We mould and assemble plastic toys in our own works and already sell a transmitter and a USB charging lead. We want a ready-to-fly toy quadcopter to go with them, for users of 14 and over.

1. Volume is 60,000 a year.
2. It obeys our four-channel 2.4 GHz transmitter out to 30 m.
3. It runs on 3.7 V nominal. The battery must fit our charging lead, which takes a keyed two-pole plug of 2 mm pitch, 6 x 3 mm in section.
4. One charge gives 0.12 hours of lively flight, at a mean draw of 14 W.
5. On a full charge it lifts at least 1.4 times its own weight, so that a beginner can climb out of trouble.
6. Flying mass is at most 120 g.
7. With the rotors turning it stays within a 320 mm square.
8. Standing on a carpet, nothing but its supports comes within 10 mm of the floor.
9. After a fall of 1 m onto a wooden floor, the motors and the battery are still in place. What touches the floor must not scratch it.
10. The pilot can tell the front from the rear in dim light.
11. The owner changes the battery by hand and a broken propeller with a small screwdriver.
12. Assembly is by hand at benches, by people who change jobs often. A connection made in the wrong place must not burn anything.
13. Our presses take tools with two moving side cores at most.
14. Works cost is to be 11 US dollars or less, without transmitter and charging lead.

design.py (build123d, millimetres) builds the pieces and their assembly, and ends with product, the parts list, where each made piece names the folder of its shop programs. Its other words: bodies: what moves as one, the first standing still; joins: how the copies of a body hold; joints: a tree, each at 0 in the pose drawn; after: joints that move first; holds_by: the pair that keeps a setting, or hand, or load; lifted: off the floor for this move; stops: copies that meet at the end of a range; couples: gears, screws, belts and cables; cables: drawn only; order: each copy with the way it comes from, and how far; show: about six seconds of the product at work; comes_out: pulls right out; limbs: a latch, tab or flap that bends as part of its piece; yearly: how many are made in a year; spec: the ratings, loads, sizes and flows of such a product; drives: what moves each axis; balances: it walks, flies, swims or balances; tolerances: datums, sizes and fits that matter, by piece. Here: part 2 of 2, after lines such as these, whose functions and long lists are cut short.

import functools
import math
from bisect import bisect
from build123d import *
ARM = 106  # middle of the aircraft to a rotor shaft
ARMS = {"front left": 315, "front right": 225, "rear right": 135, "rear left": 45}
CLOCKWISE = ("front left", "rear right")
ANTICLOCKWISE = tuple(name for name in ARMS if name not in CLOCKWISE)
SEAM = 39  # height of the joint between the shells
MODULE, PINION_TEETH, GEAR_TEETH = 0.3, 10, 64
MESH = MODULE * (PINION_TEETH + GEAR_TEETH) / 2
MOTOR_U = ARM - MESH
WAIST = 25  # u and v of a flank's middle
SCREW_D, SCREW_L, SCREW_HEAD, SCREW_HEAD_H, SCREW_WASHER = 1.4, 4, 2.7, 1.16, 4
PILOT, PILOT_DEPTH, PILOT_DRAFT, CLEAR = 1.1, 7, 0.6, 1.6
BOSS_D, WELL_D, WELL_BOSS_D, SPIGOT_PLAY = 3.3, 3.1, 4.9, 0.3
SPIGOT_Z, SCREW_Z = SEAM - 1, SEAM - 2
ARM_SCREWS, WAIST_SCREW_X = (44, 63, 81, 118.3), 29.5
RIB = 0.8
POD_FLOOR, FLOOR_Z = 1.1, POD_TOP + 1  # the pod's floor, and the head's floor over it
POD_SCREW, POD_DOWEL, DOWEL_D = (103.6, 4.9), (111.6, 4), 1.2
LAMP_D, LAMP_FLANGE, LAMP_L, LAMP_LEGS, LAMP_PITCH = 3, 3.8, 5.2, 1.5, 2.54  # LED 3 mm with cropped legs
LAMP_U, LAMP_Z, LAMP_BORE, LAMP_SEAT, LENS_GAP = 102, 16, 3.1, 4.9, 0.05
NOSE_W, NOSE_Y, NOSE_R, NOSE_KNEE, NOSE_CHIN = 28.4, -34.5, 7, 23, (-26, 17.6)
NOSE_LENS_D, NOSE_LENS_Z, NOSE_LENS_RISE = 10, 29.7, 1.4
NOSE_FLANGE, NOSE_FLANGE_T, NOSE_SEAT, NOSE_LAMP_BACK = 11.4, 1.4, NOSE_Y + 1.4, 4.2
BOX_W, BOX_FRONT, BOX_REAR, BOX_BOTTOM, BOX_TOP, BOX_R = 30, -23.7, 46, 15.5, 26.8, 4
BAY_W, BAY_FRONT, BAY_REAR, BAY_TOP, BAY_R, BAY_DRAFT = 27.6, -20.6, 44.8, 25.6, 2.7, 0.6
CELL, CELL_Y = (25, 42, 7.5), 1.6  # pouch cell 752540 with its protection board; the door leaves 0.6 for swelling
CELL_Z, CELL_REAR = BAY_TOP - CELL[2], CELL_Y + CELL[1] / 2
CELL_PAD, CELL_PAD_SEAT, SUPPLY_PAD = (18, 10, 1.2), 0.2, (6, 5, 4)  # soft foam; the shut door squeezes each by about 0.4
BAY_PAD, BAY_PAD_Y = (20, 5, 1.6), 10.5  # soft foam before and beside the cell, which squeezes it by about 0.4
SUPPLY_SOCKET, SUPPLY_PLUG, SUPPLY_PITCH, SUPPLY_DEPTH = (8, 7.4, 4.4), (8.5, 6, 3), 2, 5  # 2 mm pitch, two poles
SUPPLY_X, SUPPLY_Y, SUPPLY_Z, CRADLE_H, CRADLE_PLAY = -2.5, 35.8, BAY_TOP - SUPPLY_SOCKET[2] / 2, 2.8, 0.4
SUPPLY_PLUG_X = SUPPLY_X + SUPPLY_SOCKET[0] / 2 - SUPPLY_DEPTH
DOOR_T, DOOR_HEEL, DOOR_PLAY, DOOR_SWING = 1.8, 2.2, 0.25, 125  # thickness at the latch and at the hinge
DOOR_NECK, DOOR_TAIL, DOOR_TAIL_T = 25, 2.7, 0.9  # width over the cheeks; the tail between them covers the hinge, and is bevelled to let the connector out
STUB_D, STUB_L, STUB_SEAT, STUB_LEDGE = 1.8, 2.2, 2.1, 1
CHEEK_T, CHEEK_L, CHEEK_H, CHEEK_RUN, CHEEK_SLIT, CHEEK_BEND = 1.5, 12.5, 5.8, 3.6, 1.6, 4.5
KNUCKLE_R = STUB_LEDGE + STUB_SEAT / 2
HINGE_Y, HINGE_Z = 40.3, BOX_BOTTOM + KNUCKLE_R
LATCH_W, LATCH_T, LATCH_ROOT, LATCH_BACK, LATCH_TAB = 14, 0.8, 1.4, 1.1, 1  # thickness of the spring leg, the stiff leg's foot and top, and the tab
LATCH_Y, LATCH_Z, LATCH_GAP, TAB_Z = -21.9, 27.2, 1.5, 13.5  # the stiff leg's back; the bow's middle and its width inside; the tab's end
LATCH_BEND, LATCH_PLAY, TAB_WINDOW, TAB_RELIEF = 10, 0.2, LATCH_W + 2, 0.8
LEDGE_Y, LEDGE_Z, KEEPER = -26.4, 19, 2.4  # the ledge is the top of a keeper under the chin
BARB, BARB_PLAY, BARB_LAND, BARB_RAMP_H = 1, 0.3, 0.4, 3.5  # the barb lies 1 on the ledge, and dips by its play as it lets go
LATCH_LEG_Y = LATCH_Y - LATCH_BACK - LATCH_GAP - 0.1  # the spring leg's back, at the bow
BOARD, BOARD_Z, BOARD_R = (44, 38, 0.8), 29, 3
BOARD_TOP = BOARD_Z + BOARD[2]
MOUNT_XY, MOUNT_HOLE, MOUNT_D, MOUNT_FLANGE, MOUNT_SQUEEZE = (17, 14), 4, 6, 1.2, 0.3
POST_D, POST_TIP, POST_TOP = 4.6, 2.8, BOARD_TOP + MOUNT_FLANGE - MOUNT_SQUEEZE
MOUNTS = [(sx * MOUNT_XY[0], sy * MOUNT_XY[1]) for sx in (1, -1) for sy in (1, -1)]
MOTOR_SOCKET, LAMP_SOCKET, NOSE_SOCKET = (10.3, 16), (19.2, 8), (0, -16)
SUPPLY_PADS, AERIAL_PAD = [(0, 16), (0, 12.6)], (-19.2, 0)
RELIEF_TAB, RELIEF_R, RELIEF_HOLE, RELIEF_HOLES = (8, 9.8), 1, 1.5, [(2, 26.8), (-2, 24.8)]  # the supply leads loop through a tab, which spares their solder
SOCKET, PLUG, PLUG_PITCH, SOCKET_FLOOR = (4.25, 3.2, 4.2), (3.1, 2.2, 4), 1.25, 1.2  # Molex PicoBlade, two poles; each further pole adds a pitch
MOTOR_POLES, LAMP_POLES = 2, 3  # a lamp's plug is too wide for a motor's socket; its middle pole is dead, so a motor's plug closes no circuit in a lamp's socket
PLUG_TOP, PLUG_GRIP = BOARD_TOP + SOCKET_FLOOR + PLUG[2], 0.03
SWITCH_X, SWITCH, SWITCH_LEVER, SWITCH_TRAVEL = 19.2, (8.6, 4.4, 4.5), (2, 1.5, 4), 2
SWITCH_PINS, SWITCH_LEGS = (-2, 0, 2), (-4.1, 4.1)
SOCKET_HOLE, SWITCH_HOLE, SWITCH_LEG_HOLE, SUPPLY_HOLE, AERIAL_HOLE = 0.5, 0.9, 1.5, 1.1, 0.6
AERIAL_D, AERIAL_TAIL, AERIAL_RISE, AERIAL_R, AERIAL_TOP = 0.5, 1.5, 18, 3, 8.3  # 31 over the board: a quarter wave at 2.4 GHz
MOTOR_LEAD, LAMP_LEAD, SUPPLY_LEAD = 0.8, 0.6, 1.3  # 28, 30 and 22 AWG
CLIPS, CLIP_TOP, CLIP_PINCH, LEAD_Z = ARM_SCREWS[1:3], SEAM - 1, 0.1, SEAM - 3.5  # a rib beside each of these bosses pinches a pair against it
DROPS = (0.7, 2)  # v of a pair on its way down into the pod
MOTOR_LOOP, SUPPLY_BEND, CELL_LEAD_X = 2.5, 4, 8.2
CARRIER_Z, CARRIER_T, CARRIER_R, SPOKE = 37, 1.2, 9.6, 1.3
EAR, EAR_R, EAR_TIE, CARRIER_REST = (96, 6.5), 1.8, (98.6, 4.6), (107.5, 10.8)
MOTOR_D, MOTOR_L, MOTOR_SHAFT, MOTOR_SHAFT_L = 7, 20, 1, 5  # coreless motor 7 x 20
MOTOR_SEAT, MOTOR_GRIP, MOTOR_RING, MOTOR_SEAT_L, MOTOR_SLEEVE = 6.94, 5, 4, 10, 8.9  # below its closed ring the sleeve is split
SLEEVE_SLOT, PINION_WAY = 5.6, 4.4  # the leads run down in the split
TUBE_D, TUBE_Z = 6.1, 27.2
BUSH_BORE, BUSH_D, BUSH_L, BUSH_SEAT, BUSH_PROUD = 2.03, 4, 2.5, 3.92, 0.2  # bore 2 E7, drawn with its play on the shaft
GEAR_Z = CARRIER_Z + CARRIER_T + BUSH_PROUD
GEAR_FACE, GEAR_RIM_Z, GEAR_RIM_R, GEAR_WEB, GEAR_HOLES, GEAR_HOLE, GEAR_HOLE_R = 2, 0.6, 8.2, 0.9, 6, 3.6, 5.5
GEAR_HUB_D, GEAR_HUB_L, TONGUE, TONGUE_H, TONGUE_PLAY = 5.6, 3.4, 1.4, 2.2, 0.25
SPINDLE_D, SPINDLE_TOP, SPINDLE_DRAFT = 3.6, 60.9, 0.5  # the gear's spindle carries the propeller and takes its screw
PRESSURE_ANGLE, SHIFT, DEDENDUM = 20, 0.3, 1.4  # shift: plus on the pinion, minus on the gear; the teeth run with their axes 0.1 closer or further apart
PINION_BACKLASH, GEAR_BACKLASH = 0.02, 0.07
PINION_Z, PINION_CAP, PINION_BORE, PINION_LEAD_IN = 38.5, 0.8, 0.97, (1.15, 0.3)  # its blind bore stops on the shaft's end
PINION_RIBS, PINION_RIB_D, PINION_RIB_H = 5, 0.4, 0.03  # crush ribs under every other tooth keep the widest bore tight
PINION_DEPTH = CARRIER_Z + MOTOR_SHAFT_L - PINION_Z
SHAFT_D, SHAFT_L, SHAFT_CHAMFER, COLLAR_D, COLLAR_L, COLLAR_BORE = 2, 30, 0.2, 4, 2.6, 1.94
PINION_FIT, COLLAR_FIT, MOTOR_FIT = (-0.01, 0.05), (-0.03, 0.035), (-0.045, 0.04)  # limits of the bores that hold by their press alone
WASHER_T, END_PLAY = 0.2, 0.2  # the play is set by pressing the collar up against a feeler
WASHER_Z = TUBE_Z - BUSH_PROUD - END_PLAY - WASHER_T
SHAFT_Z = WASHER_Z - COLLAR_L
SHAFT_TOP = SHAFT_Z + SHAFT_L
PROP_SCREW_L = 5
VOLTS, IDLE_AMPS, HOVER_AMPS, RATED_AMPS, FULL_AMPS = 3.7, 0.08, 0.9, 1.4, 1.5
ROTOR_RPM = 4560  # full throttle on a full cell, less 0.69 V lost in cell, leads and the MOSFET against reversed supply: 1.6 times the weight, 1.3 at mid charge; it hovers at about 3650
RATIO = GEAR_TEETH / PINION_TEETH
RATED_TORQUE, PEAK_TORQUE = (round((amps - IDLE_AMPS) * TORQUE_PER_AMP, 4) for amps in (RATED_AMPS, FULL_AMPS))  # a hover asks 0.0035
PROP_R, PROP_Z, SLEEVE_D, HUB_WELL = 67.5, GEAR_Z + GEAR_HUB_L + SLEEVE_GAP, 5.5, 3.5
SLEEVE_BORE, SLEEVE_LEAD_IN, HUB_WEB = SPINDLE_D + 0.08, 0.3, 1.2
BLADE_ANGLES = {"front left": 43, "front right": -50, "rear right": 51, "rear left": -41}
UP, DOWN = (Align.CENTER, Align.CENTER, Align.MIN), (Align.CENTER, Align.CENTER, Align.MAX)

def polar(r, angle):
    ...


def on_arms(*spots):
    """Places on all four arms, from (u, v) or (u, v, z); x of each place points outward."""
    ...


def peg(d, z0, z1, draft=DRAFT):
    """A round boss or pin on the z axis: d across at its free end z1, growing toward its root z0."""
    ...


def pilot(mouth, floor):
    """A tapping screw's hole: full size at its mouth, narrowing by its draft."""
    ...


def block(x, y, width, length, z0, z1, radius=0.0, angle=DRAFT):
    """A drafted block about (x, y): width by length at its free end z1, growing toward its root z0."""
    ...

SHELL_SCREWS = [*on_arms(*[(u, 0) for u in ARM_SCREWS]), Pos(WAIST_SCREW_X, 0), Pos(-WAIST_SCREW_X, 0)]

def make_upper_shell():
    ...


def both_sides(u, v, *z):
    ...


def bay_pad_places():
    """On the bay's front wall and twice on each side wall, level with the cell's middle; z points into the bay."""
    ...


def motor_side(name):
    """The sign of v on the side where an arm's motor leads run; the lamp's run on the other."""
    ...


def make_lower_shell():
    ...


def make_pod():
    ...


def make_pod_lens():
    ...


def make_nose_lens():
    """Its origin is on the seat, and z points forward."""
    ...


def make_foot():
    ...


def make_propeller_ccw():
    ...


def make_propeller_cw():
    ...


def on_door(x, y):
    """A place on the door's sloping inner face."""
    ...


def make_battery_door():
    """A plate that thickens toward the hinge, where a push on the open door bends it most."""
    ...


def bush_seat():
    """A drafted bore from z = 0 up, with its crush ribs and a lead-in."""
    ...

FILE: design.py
def make_drive_carrier():
    """Spoked ring with the shaft's tube and the motor's sleeve. The origin is on the rotor's axis, under the ring."""
    tube_end, ears = TUBE_Z - CARRIER_Z, both_sides(EAR[0] - ARM, EAR[1])
    with BuildPart() as carrier:
        with BuildSketch():
            Circle(CARRIER_R)
            Circle(CARRIER_R - SPOKE, mode=Mode.SUBTRACT)
            for angle in (0, 90):
                Rectangle(2 * CARRIER_R - SPOKE, SPOKE, rotation=angle)
            Circle(TUBE_D / 2 + 0.1)
            with Locations((-MESH, 0)):
                Circle(MOTOR_SLEEVE / 2 + 0.1)
            with Locations((ears[0][0], 0)):
                SlotCenterToCenter(2 * EAR[1], 2 * EAR_R, rotation=90)
            with Locations(*both_sides(EAR_TIE[0] - ARM, EAR_TIE[1])):
                Circle(2)  # ties the ears to the ring
        extrude(amount=CARRIER_T)
        add([peg(TUBE_D - 0.3, 0, tube_end, 0.8), Pos(-MESH, 0) * peg(MOTOR_SLEEVE - 0.1, 0, -MOTOR_SEAT_L, 0.5)])
        add(block((MOTOR_SLEEVE - TUBE_D) / 4 - MESH / 2, 0, MESH - (MOTOR_SLEEVE + TUBE_D) / 2 + RIB, RIB, 0, -MOTOR_RING - 0.5))  # web between them
        with Locations((-MESH, 0)):
            add([peg(MOTOR_SEAT, -MOTOR_GRIP, 0, 0), peg(MOTOR_SEAT, -MOTOR_SEAT_L, -MOTOR_GRIP, 0.6), peg(PINION_WAY, 0, CARRIER_T, 0)], mode=Mode.SUBTRACT)
            add(block(-MOTOR_SLEEVE / 2, 0, MOTOR_SLEEVE, SLEEVE_SLOT, -MOTOR_SEAT_L, -MOTOR_RING), mode=Mode.SUBTRACT)
        with Locations((-MESH, 0, -MOTOR_SEAT_L)):
            Cone(MOTOR_SEAT / 2 + 0.3, MOTOR_SEAT / 2, 0.4, align=UP, mode=Mode.SUBTRACT)
        add(peg(SHAFT_D + 0.7, tube_end, CARRIER_T), mode=Mode.SUBTRACT)
        for mouth, way in ((CARRIER_T, -1), (tube_end, 1)):
            with Locations(Plane((0, 0, mouth), z_dir=(0, 0, way))):
                add(bush_seat(), mode=Mode.SUBTRACT)
        with Locations(*ears):
            Cylinder(CLEAR / 2, CARRIER_T, align=UP, mode=Mode.SUBTRACT)
    return carrier.part


def tooth_outline(teeth, shift, backlash):
    """Involute teeth, one of them on +x."""
    pressure, pitch_r = math.radians(PRESSURE_ANGLE), MODULE * teeth / 2
    base, root, tip = pitch_r * math.cos(pressure), pitch_r + MODULE * (shift - DEDENDUM), pitch_r + MODULE * (shift + 1)
    involute = lambda a: math.tan(a) - a
    thick = MODULE * (math.pi / 2 + 2 * shift * math.tan(pressure)) - backlash
    half = lambda r: math.degrees(thick / (2 * pitch_r) + involute(pressure) - involute(math.acos(min(1, base / r))))
    foot, edges = max(base, root), []
    for k in range(teeth):
        at = lambda r, way, k=k: polar(r, 360 * k / teeth + way * half(r))
        for way in (-1, 1):
            edges.append(Edge.make_three_point_arc(*[at(r, way) for r in (foot, (foot + tip) / 2, tip)]))
            if foot > root:
                edges.append(Edge.make_line(at(root, way), at(foot, way)))
        edges.append(Edge.make_three_point_arc(at(tip, -1), at(tip, 0), at(tip, 1)))
        edges.append(Edge.make_three_point_arc(at(root, 1), polar(root, 360 * (k + 0.5) / teeth), at(root, -1, k + 1)))
    return Face(Wire(edges))


def make_main_gear():
    """The origin is under the hub, which runs on the upper bush. It is moulded over the shaft, which goes up the spindle as far as the screw's pilot hole."""
    with BuildPart() as gear:
        with BuildSketch(Plane.XY.offset(GEAR_RIM_Z)):
            add(tooth_outline(GEAR_TEETH, -SHIFT, GEAR_BACKLASH))
            Circle(GEAR_RIM_R, mode=Mode.SUBTRACT)
        extrude(amount=GEAR_FACE)
        with BuildSketch(Plane.XY.offset(GEAR_RIM_Z + GEAR_FACE / 2)):
            Circle(GEAR_RIM_R)
            with PolarLocations(GEAR_HOLE_R, GEAR_HOLES):
                Circle(GEAR_HOLE / 2, mode=Mode.SUBTRACT)
        extrude(amount=GEAR_WEB / 2, both=True)
        Cylinder(BUSH_D / 2 - 0.2, GEAR_RIM_Z, align=UP)
        with Locations((0, 0, GEAR_RIM_Z)):
            Cylinder(GEAR_HUB_D / 2, GEAR_HUB_L - GEAR_RIM_Z, align=UP)
        add(peg(SPINDLE_D, GEAR_HUB_L, SPINDLE_TOP - GEAR_Z, SPINDLE_DRAFT))
        chamfer(gear.edges().group_by(Axis.Z)[-1], 0.3)
        add(block(0, 0, GEAR_HUB_D - 0.3, TONGUE, GEAR_HUB_L, GEAR_HUB_L + TONGUE_H))  # drives the propeller
        add(Pos(0, 0, SHAFT_Z - GEAR_Z) * make_rotor_shaft(), mode=Mode.SUBTRACT)
        add(pilot(SPINDLE_TOP - GEAR_Z, SHAFT_TOP - GEAR_Z), mode=Mode.SUBTRACT)
    return gear.part


def make_pinion():
    with BuildPart() as pinion:
        extrude(tooth_outline(PINION_TEETH, SHIFT, PINION_BACKLASH), amount=PINION_DEPTH + PINION_CAP, dir=(0, 0, 1))
        Cylinder(PINION_BORE / 2, PINION_DEPTH, align=UP, mode=Mode.SUBTRACT)
        with PolarLocations((PINION_BORE + PINION_RIB_D) / 2 - PINION_RIB_H, PINION_RIBS):
            Cylinder(PINION_RIB_D / 2, PINION_DEPTH, align=UP)
        Cone(PINION_LEAD_IN[0] / 2, PINION_BORE / 2, PINION_LEAD_IN[1], align=UP, mode=Mode.SUBTRACT)
    return pinion.part


def make_shaft_collar():
    """Pressed on the rotor shaft's lower end, it carries the lift through the washer into the lower bush."""
    with BuildPart() as collar:
        Cylinder(COLLAR_D / 2, COLLAR_L, align=UP)
        Hole(COLLAR_BORE / 2)
        chamfer(collar.edges().filter_by(GeomType.CIRCLE).group_by(SortBy.RADIUS)[0], 0.25)
    return collar.part


def quadrants(x, y):
    """A place on the board for each arm, in the order of ARMS."""
    return [(math.copysign(x, polar(1, angle)[0]), math.copysign(y, polar(1, angle)[1])) for angle in ARMS.values()]


SOCKETS = [  # x, y, angle, poles; the first pole is plus, the last minus
    *[(x, y, 0 if x > 0 else 180, MOTOR_POLES) for x, y in quadrants(*MOTOR_SOCKET)],
    *[(x, y, 90 if y > 0 else 270, LAMP_POLES) for x, y in quadrants(*LAMP_SOCKET)],
    (*NOSE_SOCKET, 0, LAMP_POLES),
]


def poles(x, y, angle, count):
    return [(x + dx, y + dy) for dx, dy in (polar(PLUG_PITCH * (k - (count - 1) / 2), angle) for k in range(count))]


def wired_poles(*socket):
    plus, *_, minus = poles(*socket)
    return plus, minus


def make_main_board():
    holes = {
        MOUNT_HOLE: MOUNTS,
        SOCKET_HOLE: [pole for socket in SOCKETS for pole in poles(*socket)],
        SWITCH_HOLE: [(SWITCH_X, y) for y in SWITCH_PINS],
        SWITCH_LEG_HOLE: [(SWITCH_X, y) for y in SWITCH_LEGS],
        SUPPLY_HOLE: SUPPLY_PADS,
        AERIAL_HOLE: [AERIAL_PAD],
    }
    with BuildPart() as board:
        with BuildSketch() as plan:
            RectangleRounded(*BOARD[:2], BOARD_R)
            with Locations((0, BOARD[1] / 2)):
                Rectangle(*RELIEF_TAB, align=(Align.CENTER, Align.MIN))
            fillet([v for v in plan.vertices() if abs(v.X) < RELIEF_TAB[0]], RELIEF_R)
            for d, spots in (*holes.items(), (RELIEF_HOLE, RELIEF_HOLES)):
                with Locations(*spots):
                    Circle(d / 2, mode=Mode.SUBTRACT)
        extrude(amount=BOARD[2])
    return board.part


def make_aerial():
    """A wire that stands in the board and bends over under the dome."""
    with BuildPart() as aerial:
        with BuildLine(Plane.XZ):
            mast = Line((0, -AERIAL_TAIL), (0, AERIAL_RISE))
            bend = JernArc(mast @ 1, mast % 1, AERIAL_R, -90)
            PolarLine(bend @ 1, AERIAL_TOP, direction=bend % 1)
        with BuildSketch(Plane.XY.offset(-AERIAL_TAIL)):
            Circle(AERIAL_D / 2)
        sweep()
    return aerial.part


def make_board_mount():
    """A soft spool that keeps the motors' shaking from the gyro."""
    with BuildPart() as mount:
        Cylinder(MOUNT_D / 2, 2 * MOUNT_FLANGE + BOARD[2], align=UP)
        fillet(mount.edges().filter_by(GeomType.CIRCLE), 0.5)
        with BuildSketch(Plane.XY.offset(MOUNT_FLANGE)):
            Circle(MOUNT_D / 2)
            Circle(MOUNT_HOLE / 2, mode=Mode.SUBTRACT)
        extrude(amount=BOARD[2], mode=Mode.SUBTRACT)
        Hole(POST_TIP / 2)
    return mount.part


# Bought parts


def ring(bore, outside, length):
    with BuildPart() as part:
        Cylinder(outside / 2, length, align=UP)
        Hole(bore / 2)
    return part.part


def make_bush():
    with BuildPart() as bush:
        add(ring(BUSH_BORE, BUSH_D, BUSH_L))
        chamfer(bush.edges().filter_by(GeomType.CIRCLE), 0.12)
    return bush.part


def make_thrust_washer():
    return ring(SHAFT_D + 0.1, BUSH_D, WASHER_T)


def screw(d, length, head, high, tip, washer=0.0):
    """A pan head screw with a cross recess; tip is the length of its point."""
    with BuildPart() as part:
        Cylinder(head / 2, high, align=UP)
        fillet(part.edges().group_by(Axis.Z)[-1], 0.4 * high)
        if washer:
            Cylinder(washer / 2, 0.3, align=UP)
        Cylinder(d / 2, length - tip, align=DOWN)
        with Locations((0, 0, -length)):
            Cone(max(0.15, d / 2 - tip), d / 2, tip, align=UP)
        with Locations((0, 0, high)):
            for angle in (0, 90):
                Box(0.55 * head, 0.14 * head, 1.2 * high, rotation=(0, 0, angle), mode=Mode.SUBTRACT)
    return part.part


def make_tapping_screw():
    return screw(SCREW_D, SCREW_L, SCREW_HEAD, SCREW_HEAD_H, 0.8 * SCREW_D)


def make_washer_screw():
    return screw(SCREW_D, SCREW_L, SCREW_HEAD, SCREW_HEAD_H, 0.8 * SCREW_D, SCREW_WASHER)


def make_propeller_screw():
    return screw(SCREW_D, PROP_SCREW_L, SCREW_HEAD, SCREW_HEAD_H, 0.8 * SCREW_D)


def make_rotor_shaft():
    with BuildPart() as pin:
        Cylinder(SHAFT_D / 2, SHAFT_L, align=UP)
        chamfer(pin.edges().filter_by(GeomType.CIRCLE), SHAFT_CHAMFER)
    return pin.part


def make_motor():
    with BuildPart() as can:
        Cylinder(MOTOR_D / 2, MOTOR_L, align=DOWN)
        fillet(can.edges().group_by(Axis.Z)[-1], 0.4)
        Cylinder(1.25, 0.5, align=UP)  # front bearing
        with Locations((0, 0, -MOTOR_L)):
            Cylinder(MOTOR_D / 2 - 0.5, 0.8, mode=Mode.SUBTRACT)  # the brush cap lies inside the rim
        with Locations((0, 0, 0.5)):
            Hole(MOTOR_SHAFT / 2 + 0.03, MOTOR_L - 1.5)
    return can.part


def make_motor_shaft():
    with BuildPart() as shaft:
        with Locations((0, 0, MOTOR_SHAFT_L)):
            Cylinder(MOTOR_SHAFT / 2, MOTOR_SHAFT_L + MOTOR_L - 3, align=DOWN)
        chamfer(shaft.edges().group_by(Axis.Z)[-1], 0.1)
    return shaft.part


def make_lamp():
    with BuildPart() as lamp:
        Cylinder(LAMP_D / 2, LAMP_L - LAMP_D / 2, align=UP)
        with Locations((0, 0, LAMP_L - LAMP_D / 2)):
            Sphere(LAMP_D / 2)
        Cylinder(LAMP_FLANGE / 2, 1, align=UP)
        with GridLocations(LAMP_PITCH, 0, 2, 1):
            Box(0.5, 0.5, LAMP_LEGS, align=DOWN)
    return lamp.part


def socket_housing(count):
    wider = (count - 2) * PLUG_PITCH
    with BuildPart() as socket:
        Box(SOCKET[0] + wider, *SOCKET[1:], align=UP)
        with Locations((0, 0, SOCKET_FLOOR)):
            Box(PLUG[0] + wider - PLUG_GRIP, PLUG[1] - PLUG_GRIP, SOCKET[2], align=UP, mode=Mode.SUBTRACT)
            with Locations((0, SOCKET[1] / 2)):
                Box(1, 1.2, SOCKET[2], align=UP, mode=Mode.SUBTRACT)  # keyway
        with GridLocations(PLUG_PITCH, 0, count, 1):
            Cylinder(SOCKET_HOLE / 2 - 0.05, BOARD[2] + 0.7, align=DOWN)
    return socket.part


def plug_housing(count):
    wider = (count - 2) * PLUG_PITCH
    with BuildPart() as plug:
        Box(PLUG[0] + wider, *PLUG[1:], align=UP)
        with Locations((0, PLUG[1] / 2)):
            Box(0.9, 0.9, PLUG[2], align=UP)  # key
        with Locations((0, 0, PLUG[2])):
            Box(SOCKET[0] + wider, PLUG[1], 0.7, align=DOWN)  # grip
    return plug.part


def make_socket():
    return socket_housing(MOTOR_POLES)


def make_plug():
    return plug_housing(MOTOR_POLES)


def make_lamp_socket():
    return socket_housing(LAMP_POLES)


def make_lamp_plug():
    return plug_housing(LAMP_POLES)


def keyed_section(length, width, high):
    """A connector's body along +x, with two corners cut off so that it fits one way only."""
    with BuildPart() as part:
        Box(length, width, high, align=(Align.MIN, Align.CENTER, Align.CENTER))
        chamfer(part.edges().filter_by(Axis.X).group_by(Axis.Z)[0], 0.7)
    return part.part


def make_supply_socket():
    with BuildPart() as socket:
        Box(*SUPPLY_SOCKET)
        with Locations((SUPPLY_PLUG_X - SUPPLY_X, 0)):
            add(keyed_section(*[size - PLUG_GRIP for size in SUPPLY_PLUG]), mode=Mode.SUBTRACT)
    return socket.part


def make_battery_plug():
    return keyed_section(*SUPPLY_PLUG)


def make_battery():
    with BuildPart() as cell:
        Box(*CELL, align=UP)
        fillet(cell.edges().filter_by(Axis.Y), 2)
        chamfer(cell.faces().filter_by(Axis.Y).edges(), 0.4)
    return cell.part


def make_battery_pad():
    with BuildPart() as pad:
        Box(*CELL_PAD, align=UP)
    return pad.part


def make_bay_pad():
    with BuildPart() as pad:
        Box(*BAY_PAD, align=UP)
    return pad.part


def make_connector_pad():
    with BuildPart() as pad:
        Box(*SUPPLY_PAD, align=UP)
    return pad.part


def make_switch():
    with BuildPart() as body:
        Box(SWITCH[0] - 0.4, SWITCH[1] - 0.4, SWITCH[2], align=UP)
        with Locations((0, 0, SWITCH[2])):
            Box(SWITCH[0], SWITCH[1], SWITCH[2] - 0.8, align=DOWN)  # steel frame
            Box(SWITCH_LEVER[0] + SWITCH_TRAVEL + 0.2, SWITCH_LEVER[1] + 0.2, 2, mode=Mode.SUBTRACT)
        with Locations(*[(x, 0, -1.2) for x in SWITCH_PINS]):
            Box(0.6, 0.4, 4)
        with Locations(*[(x, 0, -1) for x in SWITCH_LEGS]):
            Box(0.3, 1.1, 4)
    return body.part


def make_switch_lever():
    with BuildPart() as lever:
        with Locations((-SWITCH_TRAVEL / 2, 0, SWITCH[2] - 0.95)):
            Box(*SWITCH_LEVER[:2], SWITCH_LEVER[2] + 0.95, align=UP)
    return lever.part


def at_rotor(name, z):
    """On a rotor's axis, turned as its propeller stands."""
    return Pos(*polar(ARM, ARMS[name]), z) * Rot(0, 0, BLADE_ANGLES[name])


def at_motor(name, z):
    """On a motor's axis, turned so that its pinion meshes."""
    turned = 180 / PINION_TEETH - (BLADE_ANGLES[name] - ARMS[name]) * GEAR_TEETH / PINION_TEETH
    return Rot(0, 0, ARMS[name]) * Pos(MOTOR_U, 0, z) * Rot(0, 0, turned)


FORWARD, FLIPPED, OUTWARD = Rot(90, 0, 0), Rot(180, 0, 0), Rot(0, 90, 0) * Rot(0, 0, 90)
NOSE_LAMP_Y = NOSE_SEAT + NOSE_LAMP_BACK

if __name__ == "__main__":
    pod, pod_lens, foot, lamp = make_pod(), make_pod_lens(), make_foot(), make_lamp()
    carrier, bush, motor, motor_shaft, pinion = make_drive_carrier(), make_bush(), make_motor(), make_motor_shaft(), make_pinion()
    gear, shaft, washer, collar, bay_pad = make_main_gear(), make_rotor_shaft(), make_thrust_washer(), make_shaft_collar(), make_bay_pad()
    propeller_cw, propeller_ccw, propeller_screw = make_propeller_cw(), make_propeller_ccw(), make_propeller_screw()
    tapping_screw, washer_screw, mount, socket, plug = make_tapping_screw(), make_washer_screw(), make_board_mount(), make_socket(), make_plug()
    lamp_socket, lamp_plug = make_lamp_socket(), make_lamp_plug()
    pods, pod_lamps = on_arms((MOTOR_U, 0)), [place * OUTWARD for place in on_arms((LAMP_U, 0, LAMP_Z))]
    sockets = [Pos(x, y, BOARD_TOP) * Rot(0, 0, angle) for x, y, angle, _ in SOCKETS]
    at_switch = Pos(SWITCH_X, 0, BOARD_Z) * Rot(0, 0, -90) * FLIPPED
    assembly = Compound(children=[
        Location() * make_lower_shell(),  # Lower shell-1
        Location() * make_upper_shell(),  # Upper shell-1
        *[place * Pos(0, 0, SCREW_Z) * FLIPPED * tapping_screw for place in SHELL_SCREWS],  # Shell screw
        *[place * pod for place in pods],  # Pod
        *[place * foot for place in pods],  # Foot
        *[place * pod_lens for place in pods[:2]],  # Green lens
        *[place * pod_lens for place in pods[2:]],  # Red lens
        *[place * lamp for place in pod_lamps[:2]],  # Green lamp
        *[place * lamp for place in pod_lamps[2:]],  # Red lamp
        *[place * tapping_screw for place in on_arms(*both_sides(*POD_SCREW, FLOOR_Z))],  # Pod screw
        Pos(0, NOSE_SEAT, NOSE_LENS_Z) * FORWARD * make_nose_lens(),  # Nose lens-1
        Pos(0, NOSE_LAMP_Y, NOSE_LENS_Z) * FORWARD * lamp,  # Nose lamp-1
        *[place * carrier for place in on_arms((ARM, 0, CARRIER_Z))],  # Drive carrier
        *[place * tapping_screw for place in on_arms(*both_sides(*EAR, CARRIER_Z + CARRIER_T))],  # Carrier screw
        *[place * bush for place in on_arms((ARM, 0, GEAR_Z - BUSH_L))],  # Upper bush
        *[place * bush for place in on_arms((ARM, 0, TUBE_Z - BUSH_PROUD))],  # Lower bush
        *[at_motor(name, CARRIER_Z) * motor for name in ANTICLOCKWISE],  # Motor A
        *[at_motor(name, CARRIER_Z) * motor_shaft for name in ANTICLOCKWISE],  # Motor A shaft
        *[at_motor(name, CARRIER_Z) * motor for name in CLOCKWISE],  # Motor B
        *[at_motor(name, CARRIER_Z) * motor_shaft for name in CLOCKWISE],  # Motor B shaft
        *[at_motor(name, PINION_Z) * pinion for name in ARMS],  # Pinion
        *[at_rotor(name, GEAR_Z) * gear for name in ARMS],  # Main gear
        *[at_rotor(name, SHAFT_Z) * shaft for name in ARMS],  # Rotor shaft
        *[at_rotor(name, WASHER_Z) * washer for name in ARMS],  # Thrust washer
        *[at_rotor(name, SHAFT_Z) * collar for name in ARMS],  # Shaft collar
        *[at_rotor(name, PROP_Z) * propeller_cw for name in CLOCKWISE],  # Clockwise propeller
        *[at_rotor(name, PROP_Z) * propeller_ccw for name in ANTICLOCKWISE],  # Anticlockwise propeller
        *[at_rotor(name, SPINDLE_TOP + HUB_WEB) * propeller_screw for name in ARMS],  # Propeller screw
        Pos(0, 0, BOARD_Z) * make_main_board(),  # Main board-1
        Pos(*AERIAL_PAD, BOARD_TOP) * make_aerial(),  # Aerial-1
        *[Pos(*xy, BOARD_Z - MOUNT_FLANGE) * mount for xy in MOUNTS],  # Board mount
        *[Pos(*xy, POST_TOP) * washer_screw for xy in MOUNTS],  # Board screw
        *[place * socket for place in sockets[:4]],  # Board socket
        *[place * Pos(0, 0, SOCKET_FLOOR) * plug for place in sockets[:4]],  # Lead plug
        *[place * lamp_socket for place in sockets[4:]],  # Lamp socket
        *[place * Pos(0, 0, SOCKET_FLOOR) * lamp_plug for place in sockets[4:]],  # Lamp plug
        at_switch * make_switch(),  # Power switch-1
        at_switch * make_switch_lever(),  # Power switch lever-1
        Pos(SUPPLY_X, SUPPLY_Y, SUPPLY_Z) * make_supply_socket(),  # Supply socket-1
        Pos(SUPPLY_PLUG_X, SUPPLY_Y, SUPPLY_Z) * make_battery_plug(),  # Battery plug-1
        Pos(0, CELL_Y, CELL_Z) * make_battery(),  # Battery-1
        Location() * make_battery_door(),  # Battery door-1
        on_door(0, CELL_Y) * Pos(0, 0, -CELL_PAD_SEAT) * make_battery_pad(),  # Battery pad-1
        on_door(SUPPLY_X, SUPPLY_Y - 1) * make_connector_pad(),  # Connector pad-1
        *[place * bay_pad for place in bay_pad_places()],  # Bay pad
    ])


def copies(name, count):
    return [f"{name}-{k + 1}" for k in range(count)]


def arm_copies(name):
    """The copies that belong to one arm, by their job."""
    k, clockwise = list(ARMS).index(name) + 1, name in CLOCKWISE
    pair = (CLOCKWISE if clockwise else ANTICLOCKWISE).index(name) + 1
    colour, end = ("Green", k) if name.startswith("front") else ("Red", k - 2)
    motor = "Motor B" if clockwise else "Motor A"  # the gears turn a motor's sense round
    own = ("Pod", "Foot", "Drive carrier", "Upper bush", "Lower bush", "Pinion", "Main gear", "Rotor shaft", "Thrust washer", "Shaft collar", "Propeller screw")
    return {
        **{piece: f"{piece}-{k}" for piece in own},
        "Lens": f"{colour} lens-{end}",
        "Lamp": f"{colour} lamp-{end}",
        "Motor": f"{motor}-{pair}",
        "Motor shaft": f"{motor} shaft-{pair}",
        "Propeller": f"{'Clockwise' if clockwise else 'Anticlockwise'} propeller-{pair}",
    }


def wire(d, colour, *points, starts_on="frame", stays=False):
    """A lead through points (place, heading). It runs from its first point on to the frame, unless it stays on the body where it starts."""
    through = [["frame" if k and not stays else starts_on, [round(c, 2) for c in at], [round(c, 3) for c in way]] for k, (at, way) in enumerate(points)]
    return {"d": d, "finish": f"{colour} plastic", "through": through}


def bend(at, heading, toward, r, degrees):
    """Points 45 degrees apart on a lead's bend, which begins at at and turns from heading to toward."""
    at, ahead, aside = Vector(at), Vector(heading), Vector(toward).normalized()
    return [(at + (ahead * s + aside * (1 - c)) * r, ahead * c + aside * s) for c, s in (polar(1, turn) for turn in range(0, degrees + 1, 45))]


RISE, FALL, ALONG = (0, 0, 1), (0, 0, -1), (1, 0, 0)


def arm_leads(name):
    """The motor's two leads run through the clips on one side of the arm's bosses, the lamp's on the other; all four drop into the pod in the split of the motor's sleeve."""
    k, angle, side = list(ARMS).index(name), ARMS[name], motor_side(name)
    turned = lambda u, v, z: tuple(Vector(u, side * v, z).rotate(Axis.Z, angle))
    motor_colours, motor_end = ("white", "black") if name in CLOCKWISE else ("red", "blue"), CARRIER_Z - MOTOR_L
    leads = []
    for hand, d, colours, socket in ((1, MOTOR_LEAD, motor_colours, SOCKETS[k]), (-1, LAMP_LEAD, ("red", "black"), SOCKETS[k + 4])):
        pins = sorted(zip(wired_poles(*socket), colours), key=lambda pair: abs(Vector(*pair[0]).rotate(Axis.Z, -angle).Y))
        for n, (pin, colour) in enumerate(pins):
            lane, drop = hand * (WELL_BOSS_D / 2 + (n + 0.5) * d), hand * DROPS[n]
            by_sleeve, by_can = (MOTOR_U - math.sqrt(r * r - drop * drop) for r in (MOTOR_SLEEVE / 2 + 0.55, MOTOR_D / 2 + 0.8))
            way = [((WAIST + 3, lane * 1.4, SEAM), ALONG), ((ARM_SCREWS[0], lane * 1.2, LEAD_Z + 1), ALONG), *[((u, lane, LEAD_Z), ALONG) for u in CLIPS]]
            way += [((by_sleeve, drop, FLOOR_Z + 0.5), FALL)]
            if hand > 0:
                way += bend((by_can, drop, motor_end + 0.4), FALL, ALONG, MOTOR_LOOP, 180)
            else:
                way += [((by_can, drop, motor_end + 1.2), FALL), ((by_can + 3.2, drop, LAMP_Z - 0.9), ALONG), ((LAMP_U - LAMP_LEGS, LAMP_PITCH * (0.5 - n), LAMP_Z), ALONG)]
            leads.append(wire(d, colour, ((*pin, PLUG_TOP), RISE), *[(turned(*at), turned(*heading)) for at, heading in way]))
    return leads


def nose_leads():
    forward, leads = (0, -1, 0), []
    for colour, (x, y), leg in zip(("red", "black"), wired_poles(*SOCKETS[-1]), (-LAMP_PITCH / 2, LAMP_PITCH / 2)):
        end = NOSE_LAMP_Y + LAMP_LEGS - 0.3
        arch = ((x + leg) / 2, (y + end) / 2, PLUG_TOP + 4), forward
        leads.append(wire(LAMP_LEAD, colour, ((x, y, PLUG_TOP), RISE), arch, ((leg, end, PLUG_TOP - 2), FALL), ((leg, end, NOSE_LENS_Z), FALL)))
    return leads


def supply_leads():
    """From the cell to its plug; from the socket round a loop of slack, up through the roof and the board's tab, and over to the pads."""
    plug_x, socket_x = SUPPLY_PLUG_X + SUPPLY_PLUG[0], SUPPLY_X - SUPPLY_SOCKET[0] / 2
    aft, forward, across, leads = (0, 1, 0), (0, -1, 0), (-1, 0, 0), []
    for n, (colour, pad, hole) in enumerate(zip(("red", "black"), SUPPLY_PADS, RELIEF_HOLES)):
        y, r, span = SUPPLY_Y + SUPPLY_PITCH * (n - 0.5), SUPPLY_BEND + SUPPLY_PITCH * n, Vector(pad) - Vector(hole)
        cell = (CELL_LEAD_X + SUPPLY_PITCH * n, CELL_REAR, SUPPLY_Z - 1)
        leads.append(wire(SUPPLY_LEAD, colour, (cell, aft), *bend((plug_x + r, y - r, SUPPLY_Z), aft, across, r, 90), starts_on="battery", stays=True))
        slack = bend((socket_x, y, SUPPLY_Z), across, forward, r, 180)
        riser = bend((hole[0] - SUPPLY_BEND, hole[1], SUPPLY_Z), ALONG, RISE, SUPPLY_BEND, 90)
        leads.append(wire(SUPPLY_LEAD, colour, *slack, *riser, *bend((*hole, BOARD_TOP), RISE, span, span.length / 2, 180), starts_on="battery"))
    return leads


ABOVE, BELOW = {"from": [0, 0, 1], "travel": 50}, {"from": [0, 0, -1], "travel": 40}


def arm_order(name):
    c, (x, y) = arm_copies(name), polar(1, ARMS[name])
    return [
        {"group": f"{name} lens", "steps": [{"put": [c["Lens"]]}, {"put": [c["Lamp"]], "from": [-x, -y, 0], "travel": 10}]},
        {"group": f"{name} pod", "steps": [{"put": [c["Pod"]]}, {"put": [c["Foot"]], **BELOW}, {"put": [f"@{name} lens"], "from": [x, y, 0], "travel": 20}]},
        {"put": [f"@{name} pod"], **BELOW},
        {"group": f"{name} motor", "steps": [{"put": [c["Motor"], c["Motor shaft"]]}, {"put": [c["Pinion"]], **ABOVE}]},
        {"group": f"{name} spindle", "steps": [{"put": [c["Rotor shaft"]]}, {"put": [c["Main gear"]], **ABOVE}]},
        {"group": f"{name} drive", "steps": [
            {"put": [c["Drive carrier"]]},
            {"put": [c["Upper bush"]], **ABOVE},
            {"put": [c["Lower bush"]], **BELOW},
            {"put": [f"@{name} spindle"], **ABOVE},
            {"put": [c["Thrust washer"]], **BELOW},
            {"put": [c["Shaft collar"]], **BELOW},
            {"put": [f"@{name} motor"], **BELOW},
        ]},
    ]


ARM_COPIES = {name: arm_copies(name) for name in ARMS}
SPIN = {name: -1 if name in CLOCKWISE else 1 for name in ARMS}

MOTOR = "coreless motor 7 x 20, shaft 1, 3.7 V, 48000 rpm"  # ordered with long leads; its sense is that seen on the shaft's end, with red or white on plus
MOTOR_A, MOTOR_B = f"{MOTOR}, clockwise, red and blue leads", f"{MOTOR}, anticlockwise, white and black leads"
SLIDE_SWITCH = "slide switch SPDT, 8.6 x 4.4, 2 mm travel, lever 4"
BUSH = {"bought": "sintered bronze bush 2 x 4 x 2.5, bore E7, oil filled", "material": "sintered bronze", "finish": "bronze", "grams": 0.16}
BOARD_SOCKETS, LEAD_PLUGS = copies("Board socket", 4) + copies("Lamp socket", 5), copies("Lead plug", 4) + copies("Lamp plug", 5)

product = {
    "name": "Toy quadcopter",
    "yearly": 60000,
    "balances": True,
    "pieces": {
        "Lower shell": {"folder": "lower_shell", "material": "ABS", "finish": "black plastic"},
        "Upper shell": {"folder": "upper_shell", "material": "ABS", "finish": "white plastic"},
        "Pod": {"folder": "pod", "material": "ABS", "finish": "black plastic"},
        "Battery door": {"folder": "battery_door", "material": "ABS", "finish": "black plastic"},
        "Foot": {"folder": "foot", "material": "TPE", "finish": "black rubber"},
        "Green lens": {"folder": "pod_lens", "material": "PS", "finish": "#2fb89a plastic"},
        "Red lens": {"folder": "pod_lens", "material": "PS", "finish": "#b02028 plastic"},
        "Nose lens": {"folder": "nose_lens", "material": "PS", "finish": "#b4c4d4 plastic"},
        "Drive carrier": {"folder": "drive_carrier", "material": "PBT-GF30", "finish": "black plastic"},  # it neither swells nor softens round the warm motor
        "Main gear": {"folder": "main_gear", "material": "acetal (POM)", "finish": "white plastic"},
        "Pinion": {"folder": "pinion", "material": "acetal (POM)", "finish": "black plastic"},
        "Shaft collar": {"folder": "shaft_collar", "material": "acetal (POM)", "finish": "white plastic"},
        "Clockwise propeller": {"folder": "propeller_cw", "material": "PP", "finish": "white plastic"},
        "Anticlockwise propeller": {"folder": "propeller_ccw", "material": "PP", "finish": "white plastic"},
        "Main board": {"folder": "main_board", "material": "FR4", "finish": "green"},
        "Aerial": {"folder": "aerial", "material": "copper", "finish": "tin"},
        "Board mount": {"folder": "board_mount", "material": "silicone", "finish": "dark grey rubber"},
        "Motor A": {"bought": MOTOR_A, "material": "steel, nickel plated", "finish": "nickel", "grams": 3.31},
        "Motor A shaft": {"bought": MOTOR_A, "material": "stainless steel", "finish": "steel", "grams": 0.18},
        "Motor B": {"bought": MOTOR_B, "material": "steel, nickel plated", "finish": "nickel", "grams": 3.31},
        "Motor B shaft": {"bought": MOTOR_B, "material": "stainless steel", "finish": "steel", "grams": 0.18},
        "Rotor shaft": {"bought": "ground pin 2 h6 x 30, hardened steel, 58 HRC, DIN 6325", "material": "hardened steel", "finish": "steel", "grams": 0.74},
        "Upper bush": BUSH,
        "Lower bush": BUSH,
        "Thrust washer": {"bought": "shim washer 2.1 x 4 x 0.2, hardened steel", "material": "steel", "finish": "steel", "grams": 0.015},
        "Shell screw": {"bought": "TAPPING 1.4x4"},
        "Carrier screw": {"bought": "TAPPING 1.4x4"},
        "Pod screw": {"bought": "TAPPING 1.4x4"},
        "Board screw": {"bought": "washer head tapping screw 1.4 x 4, cross recess", "material": "steel", "finish": "zinc steel", "grams": 0.1,
                        "threads": [{"male": True, "d": SCREW_D, "pitch": -0.45, "from": [0, 0, 0], "to": [0, 0, -SCREW_L]}]},
        "Propeller screw": {"bought": "TAPPING 1.4x5", "finish": "blackened steel"},
        "Green lamp": {"bought": "3 mm LED, green, 20 mA", "material": "epoxy", "finish": "#40e080 plastic", "grams": 0.08},
        "Red lamp": {"bought": "3 mm LED, red, 20 mA", "material": "epoxy", "finish": "#e03030 plastic", "grams": 0.08},
        "Nose lamp": {"bought": "3 mm LED, white, 20 mA", "material": "epoxy", "finish": "clear", "grams": 0.08},
        "Board socket": {"bought": "wire-to-board socket, 1.25 mm pitch, 2 poles, upright, 2 A", "material": "PA66", "finish": "ivory plastic", "grams": 0.06},
        "Lead plug": {"bought": "crimp plug, 1.25 mm pitch, 2 poles, keyed, 2 A", "material": "PA66", "finish": "ivory plastic", "grams": 0.04},
        "Lamp socket": {"bought": "wire-to-board socket, 1.25 mm pitch, 3 poles, upright, 1 A", "material": "PA66", "finish": "ivory plastic", "grams": 0.08},
        "Lamp plug": {"bought": "crimp plug, 1.25 mm pitch, 3 poles, keyed, 1 A", "material": "PA66", "finish": "ivory plastic", "grams": 0.05},  # contacts in poles 1 and 3
        "Supply socket": {"bought": "battery connector socket, 2 mm pitch, 2 poles, keyed, 9 A", "material": "PA66", "finish": "red plastic", "grams": 0.3},
        "Battery plug": {"bought": "battery connector plug, 2 mm pitch, 2 poles, keyed, 9 A", "material": "PA66", "finish": "red plastic", "grams": 0.25},
        "Battery": {"bought": "lithium polymer pouch cell 752540, 3.7 V, 500 mAh, 25C, 7.5 x 25 x 42, with a 10 A protection board and its thermistor", "material": "cell in aluminium foil", "finish": "aluminium", "grams": 14},
        "Battery pad": {"bought": "self-adhesive soft foam pad 18 x 10 x 1.2", "material": "foam", "finish": "black foam", "grams": 0.02},
        "Bay pad": {"bought": "self-adhesive soft foam pad 20 x 5 x 1.6", "material": "foam", "finish": "black foam", "grams": 0.015},
        "Connector pad": {"bought": "self-adhesive soft foam pad 6 x 5 x 4", "material": "foam", "finish": "black foam", "grams": 0.01},
        "Power switch": {"bought": SLIDE_SWITCH, "material": "zinc steel", "finish": "zinc steel", "grams": 0.37},
        "Power switch lever": {"bought": SLIDE_SWITCH, "material": "pom", "finish": "black plastic", "grams": 0.04},
    },
    "bodies": {
        "frame": ["Lower shell-1"],
        **{f"{name} rotor": [c[job] for job in ("Rotor shaft", "Main gear", "Thrust washer", "Shaft collar", "Propeller", "Propeller screw")] for name, c in ARM_COPIES.items()},
        **{f"{name} armature": [c["Motor shaft"], c["Pinion"]] for name, c in ARM_COPIES.items()},
        "door": ["Battery door-1", "Battery pad-1", "Connector pad-1"],
        "battery": ["Battery-1", "Battery plug-1", "Supply socket-1"],  # only leads tie them; they drop out together and are unplugged outside
        "switch lever": ["Power switch lever-1"],
    },
    "joins": [
        *[[c[a], c[b], how] for c in ARM_COPIES.values() for a, b, how in (
            ("Lens", "Pod", "glue"), ("Lamp", "Lens", "glue"), ("Foot", "Pod", "snap"), ("Upper bush", "Drive carrier", "press"), ("Lower bush", "Drive carrier", "press"),
            ("Motor", "Drive carrier", "press"), ("Pinion", "Motor shaft", "press"), ("Main gear", "Rotor shaft", "overmould"), ("Shaft collar", "Rotor shaft", "press"),
        )],
        ["Nose lens-1", "Lower shell-1", "glue"],
        ["Nose lamp-1", "Nose lens-1", "glue"],
        *[[pad, "Lower shell-1", "glue"] for pad in copies("Bay pad", 5)],
        ["Battery pad-1", "Battery door-1", "glue"],
        ["Connector pad-1", "Battery door-1", "glue"],
        ["Power switch-1", "Main board-1", "solder"],
        ["Aerial-1", "Main board-1", "solder"],
        *[[mount, "Main board-1", "snap"] for mount in copies("Board mount", 4)],
        *[[socket, "Main board-1", "solder"] for socket in BOARD_SOCKETS],
        # Plugs hold by their contacts' friction and pull out by hand
        ["Battery plug-1", "Supply socket-1", "press"],
        *[[plug, socket, "press"] for plug, socket in zip(LEAD_PLUGS, BOARD_SOCKETS)],
    ],
    "tolerances": {
        "Pinion": {"features": [{"at": [0, 0, PINION_DEPTH / 2], "size": PINION_FIT}]},  # one pin forms the bore and its ribs
        "Shaft collar": {"features": [{"at": [0, 0, COLLAR_L / 2], "size": COLLAR_FIT}]},
        "Drive carrier": {"features": [{"at": [-MESH, 0, -MOTOR_RING / 2], "size": MOTOR_FIT}]},
    },
    "joints": [
        *[{"name": f"{name} rotor", "type": "hinge", "on": "frame", "moves": f"{name} rotor", "at": [*polar(ARM, angle), GEAR_Z], "axis": [0, 0, 1]} for name, angle in ARMS.items()],
        *[{"name": f"{name} motor", "type": "hinge", "on": "frame", "moves": f"{name} armature", "at": [*polar(MOTOR_U, angle), CARRIER_Z], "axis": [0, 0, 1]} for name, angle in ARMS.items()],
        {"name": "door", "type": "hinge", "on": "frame", "moves": "door", "at": [0, HINGE_Y, HINGE_Z], "axis": [1, 0, 0], "range": [0, DOOR_SWING],
         "after": {"latch": LATCH_BEND}, "holds_by": ["Battery door-1", "Lower shell-1"], "lifted": True},  # the latch's barb holds it shut; open, it hangs free
        {"name": "battery", "type": "slide", "on": "frame", "moves": "battery", "at": [0, CELL_Y, CELL_Z], "axis": [0, 0, -1], "range": [0, BAY_TOP - BOX_BOTTOM + 1],
         "after": {"latch": LATCH_BEND, "door": DOOR_SWING}, "comes_out": True, "lifted": True, "holds_by": ["Battery-1", "Battery pad-1"]},
        {"name": "power", "type": "slide", "on": "frame", "moves": "switch lever", "at": [SWITCH_X, 0, BOARD_Z - SWITCH[2]], "axis": [0, -1, 0], "range": [0, SWITCH_TRAVEL],
         "holds_by": ["Power switch-1", "Power switch lever-1"]},  # off as drawn; pushed toward the nose it joins VBAT to VSW
    ],
    "limbs": [
        {"name": "latch", "of": "Battery door-1", "box": [[-LATCH_W / 2 - 0.2, LEDGE_Y - BARB - 0.2, TAB_Z - 0.2], [LATCH_W / 2 + 0.2, LATCH_LEG_Y + 0.05, LATCH_Z]],
         "at": [0, LATCH_LEG_Y - LATCH_T / 2, LATCH_Z], "axis": [1, 0, 0], "range": [0, LATCH_BEND]},
        *[{"name": f"{name} cheek", "of": "Battery door-1",
           "box": [[x, y, z] for x, y, z in zip(sorted((sx * (DOOR_NECK / 2 - CHEEK_T - 0.2), sx * (DOOR_NECK / 2 + STUB_L + 0.2))), (HINGE_Y - CHEEK_L + 0.05, HINGE_Y + KNUCKLE_R + 0.2), (BOX_BOTTOM - 0.2, BOX_BOTTOM + CHEEK_H + 0.2))],
           "at": [sx * (DOOR_NECK - CHEEK_T) / 2, HINGE_Y - CHEEK_L, HINGE_Z], "axis": [0, 0, sx], "range": [0, CHEEK_BEND]} for name, sx in (("left", 1), ("right", -1))],
    ],
    "stops": [{"joint": "door", "at": at, "between": ["Battery door-1", "Lower shell-1"]} for at in (0, DOOR_SWING)],
    "couples": [{"follows": f"{name} motor", "drive": f"{name} rotor", "ratio": -RATIO, "between": [c["Pinion"], c["Main gear"]]} for name, c in ARM_COPIES.items()],
    "drives": [
        {"joint": f"{name} rotor", "by": [c["Motor"], c["Motor shaft"]], "rated": RATED_TORQUE, "peak": PEAK_TORQUE, "speed": ROTOR_RPM * 6, "brake": False}
        for name, c in ARM_COPIES.items()
    ],
    # Rails
    #   VBAT   cell, 3.7 V, 2.6 A in a hover, 3.7 A in lively flight, 6.1 A at full throttle: 22 AWG leads and the 9 A connector to J10;
    #          feeds motors and lamps, and stays live with the switch off. The cell's protection board is its fuse.
    #          MOSFET Q6 in the return from J10 blocks a reversed supply: N-channel, 20 V, at most 7 milliohms with 2.5 V on its gate
    #   VSW    VBAT through the slide switch SW1, 40 mA: feeds only the regulator
    #   +3V0   regulator U4, 40 mA: controller U1, six-axis sensor U2, radio U3
    # Loads
    #   four motors, 1.5 A each: MOSFETs Q1 to Q4 with freewheel diodes, two-pole sockets J1 to J4, 28 AWG pairs through the arms
    #   their current returns through the shunt R16, which U1 reads in step with the staggered pulses. It holds each motor under
    #          2 A as it starts (unchecked it would take 3.9 A), and stops all four if one stays at that limit for 0.3 s: a blocked rotor.
    #          U1 also stops all four when the signal has failed for 0.5 s, a first value to be settled by test
    #   four pod lamps and the nose lamp, 10 mA for red, 5 mA for green and white through 150 ohms each: MOSFET Q5, three-pole sockets J5 to J9, 30 AWG pairs on poles 1 and 3
    #   the sensor is on the board (I2C); the radio (SPI) has a wire aerial on J11
    # There are no brakes or encoders. With the switch off, resistors hold the gates of Q1 to Q5 low and the motors stop.
    "cables": [*[lead for name in ARMS for lead in arm_leads(name)], *nose_leads(), *supply_leads()],
    "order": [
        {"put": ["Lower shell-1"]},
        {"group": "nose light", "steps": [{"put": ["Nose lens-1"]}, {"put": ["Nose lamp-1"], "from": [0, 1, 0], "travel": 10}]},
        {"put": ["@nose light"], "path": [[0, NOSE_SEAT - NOSE_Y + NOSE_LENS_RISE, 0], [0, 0, 30]]},
        *[step for name in ARMS for step in arm_order(name)],
        {"put": copies("Pod screw", 8), **ABOVE},
        *[{"put": [f"@{name} drive"], **ABOVE} for name in ARMS],
        {"put": copies("Carrier screw", 8), **ABOVE},
        {"group": "board", "steps": [
            {"put": ["Main board-1"]},
            {"put": ["Power switch-1", "Power switch lever-1"], **BELOW},  # its legs are soldered before the lamps' sockets stand beside them
            {"put": [*BOARD_SOCKETS, "Aerial-1"], **ABOVE},
            {"put": copies("Board mount", 4), **ABOVE},
        ]},
        {"put": ["@board"], **ABOVE},
        {"put": copies("Board screw", 4), **ABOVE},
        {"put": LEAD_PLUGS, **ABOVE},
        {"put": ["Upper shell-1"], **ABOVE},
        {"put": copies("Shell screw", len(SHELL_SCREWS)), **BELOW},
        {"put": [c["Propeller"] for c in ARM_COPIES.values()], **ABOVE},
        {"put": copies("Propeller screw", 4), **ABOVE},
        {"put": copies("Bay pad", 5), **BELOW},
        {"put": ["Battery-1"], **BELOW},
        # The supply socket comes on the board's leads and goes down through the roof's window with the board
        {"group": "connector", "steps": [{"put": ["Supply socket-1"]}, {"put": ["Battery plug-1"], "from": [1, 0, 0], "travel": 10}]},
        {"put": ["@connector"], **BELOW},
        {"group": "door", "steps": [{"put": ["Battery door-1"]}, {"put": ["Battery pad-1", "Connector pad-1"], **ABOVE}]},
        {"put": ["@door"], **BELOW},
    ],
    "show": [
        {"move": {"power": SWITCH_TRAVEL}, "seconds": 0.5},
        {"light": True, "seconds": 0.5},
        {"move": {f"{name} rotor": spin * 360 for name, spin in SPIN.items()}, "seconds": 1.5},
        {"move": {f"{name} rotor": spin * 2520 for name, spin in SPIN.items()}, "seconds": 3.5, "steady": True},
    ],
    "spec": {"grams": 95, "volts": VOLTS, "watts": 14, "run_hours": 0.12},
}
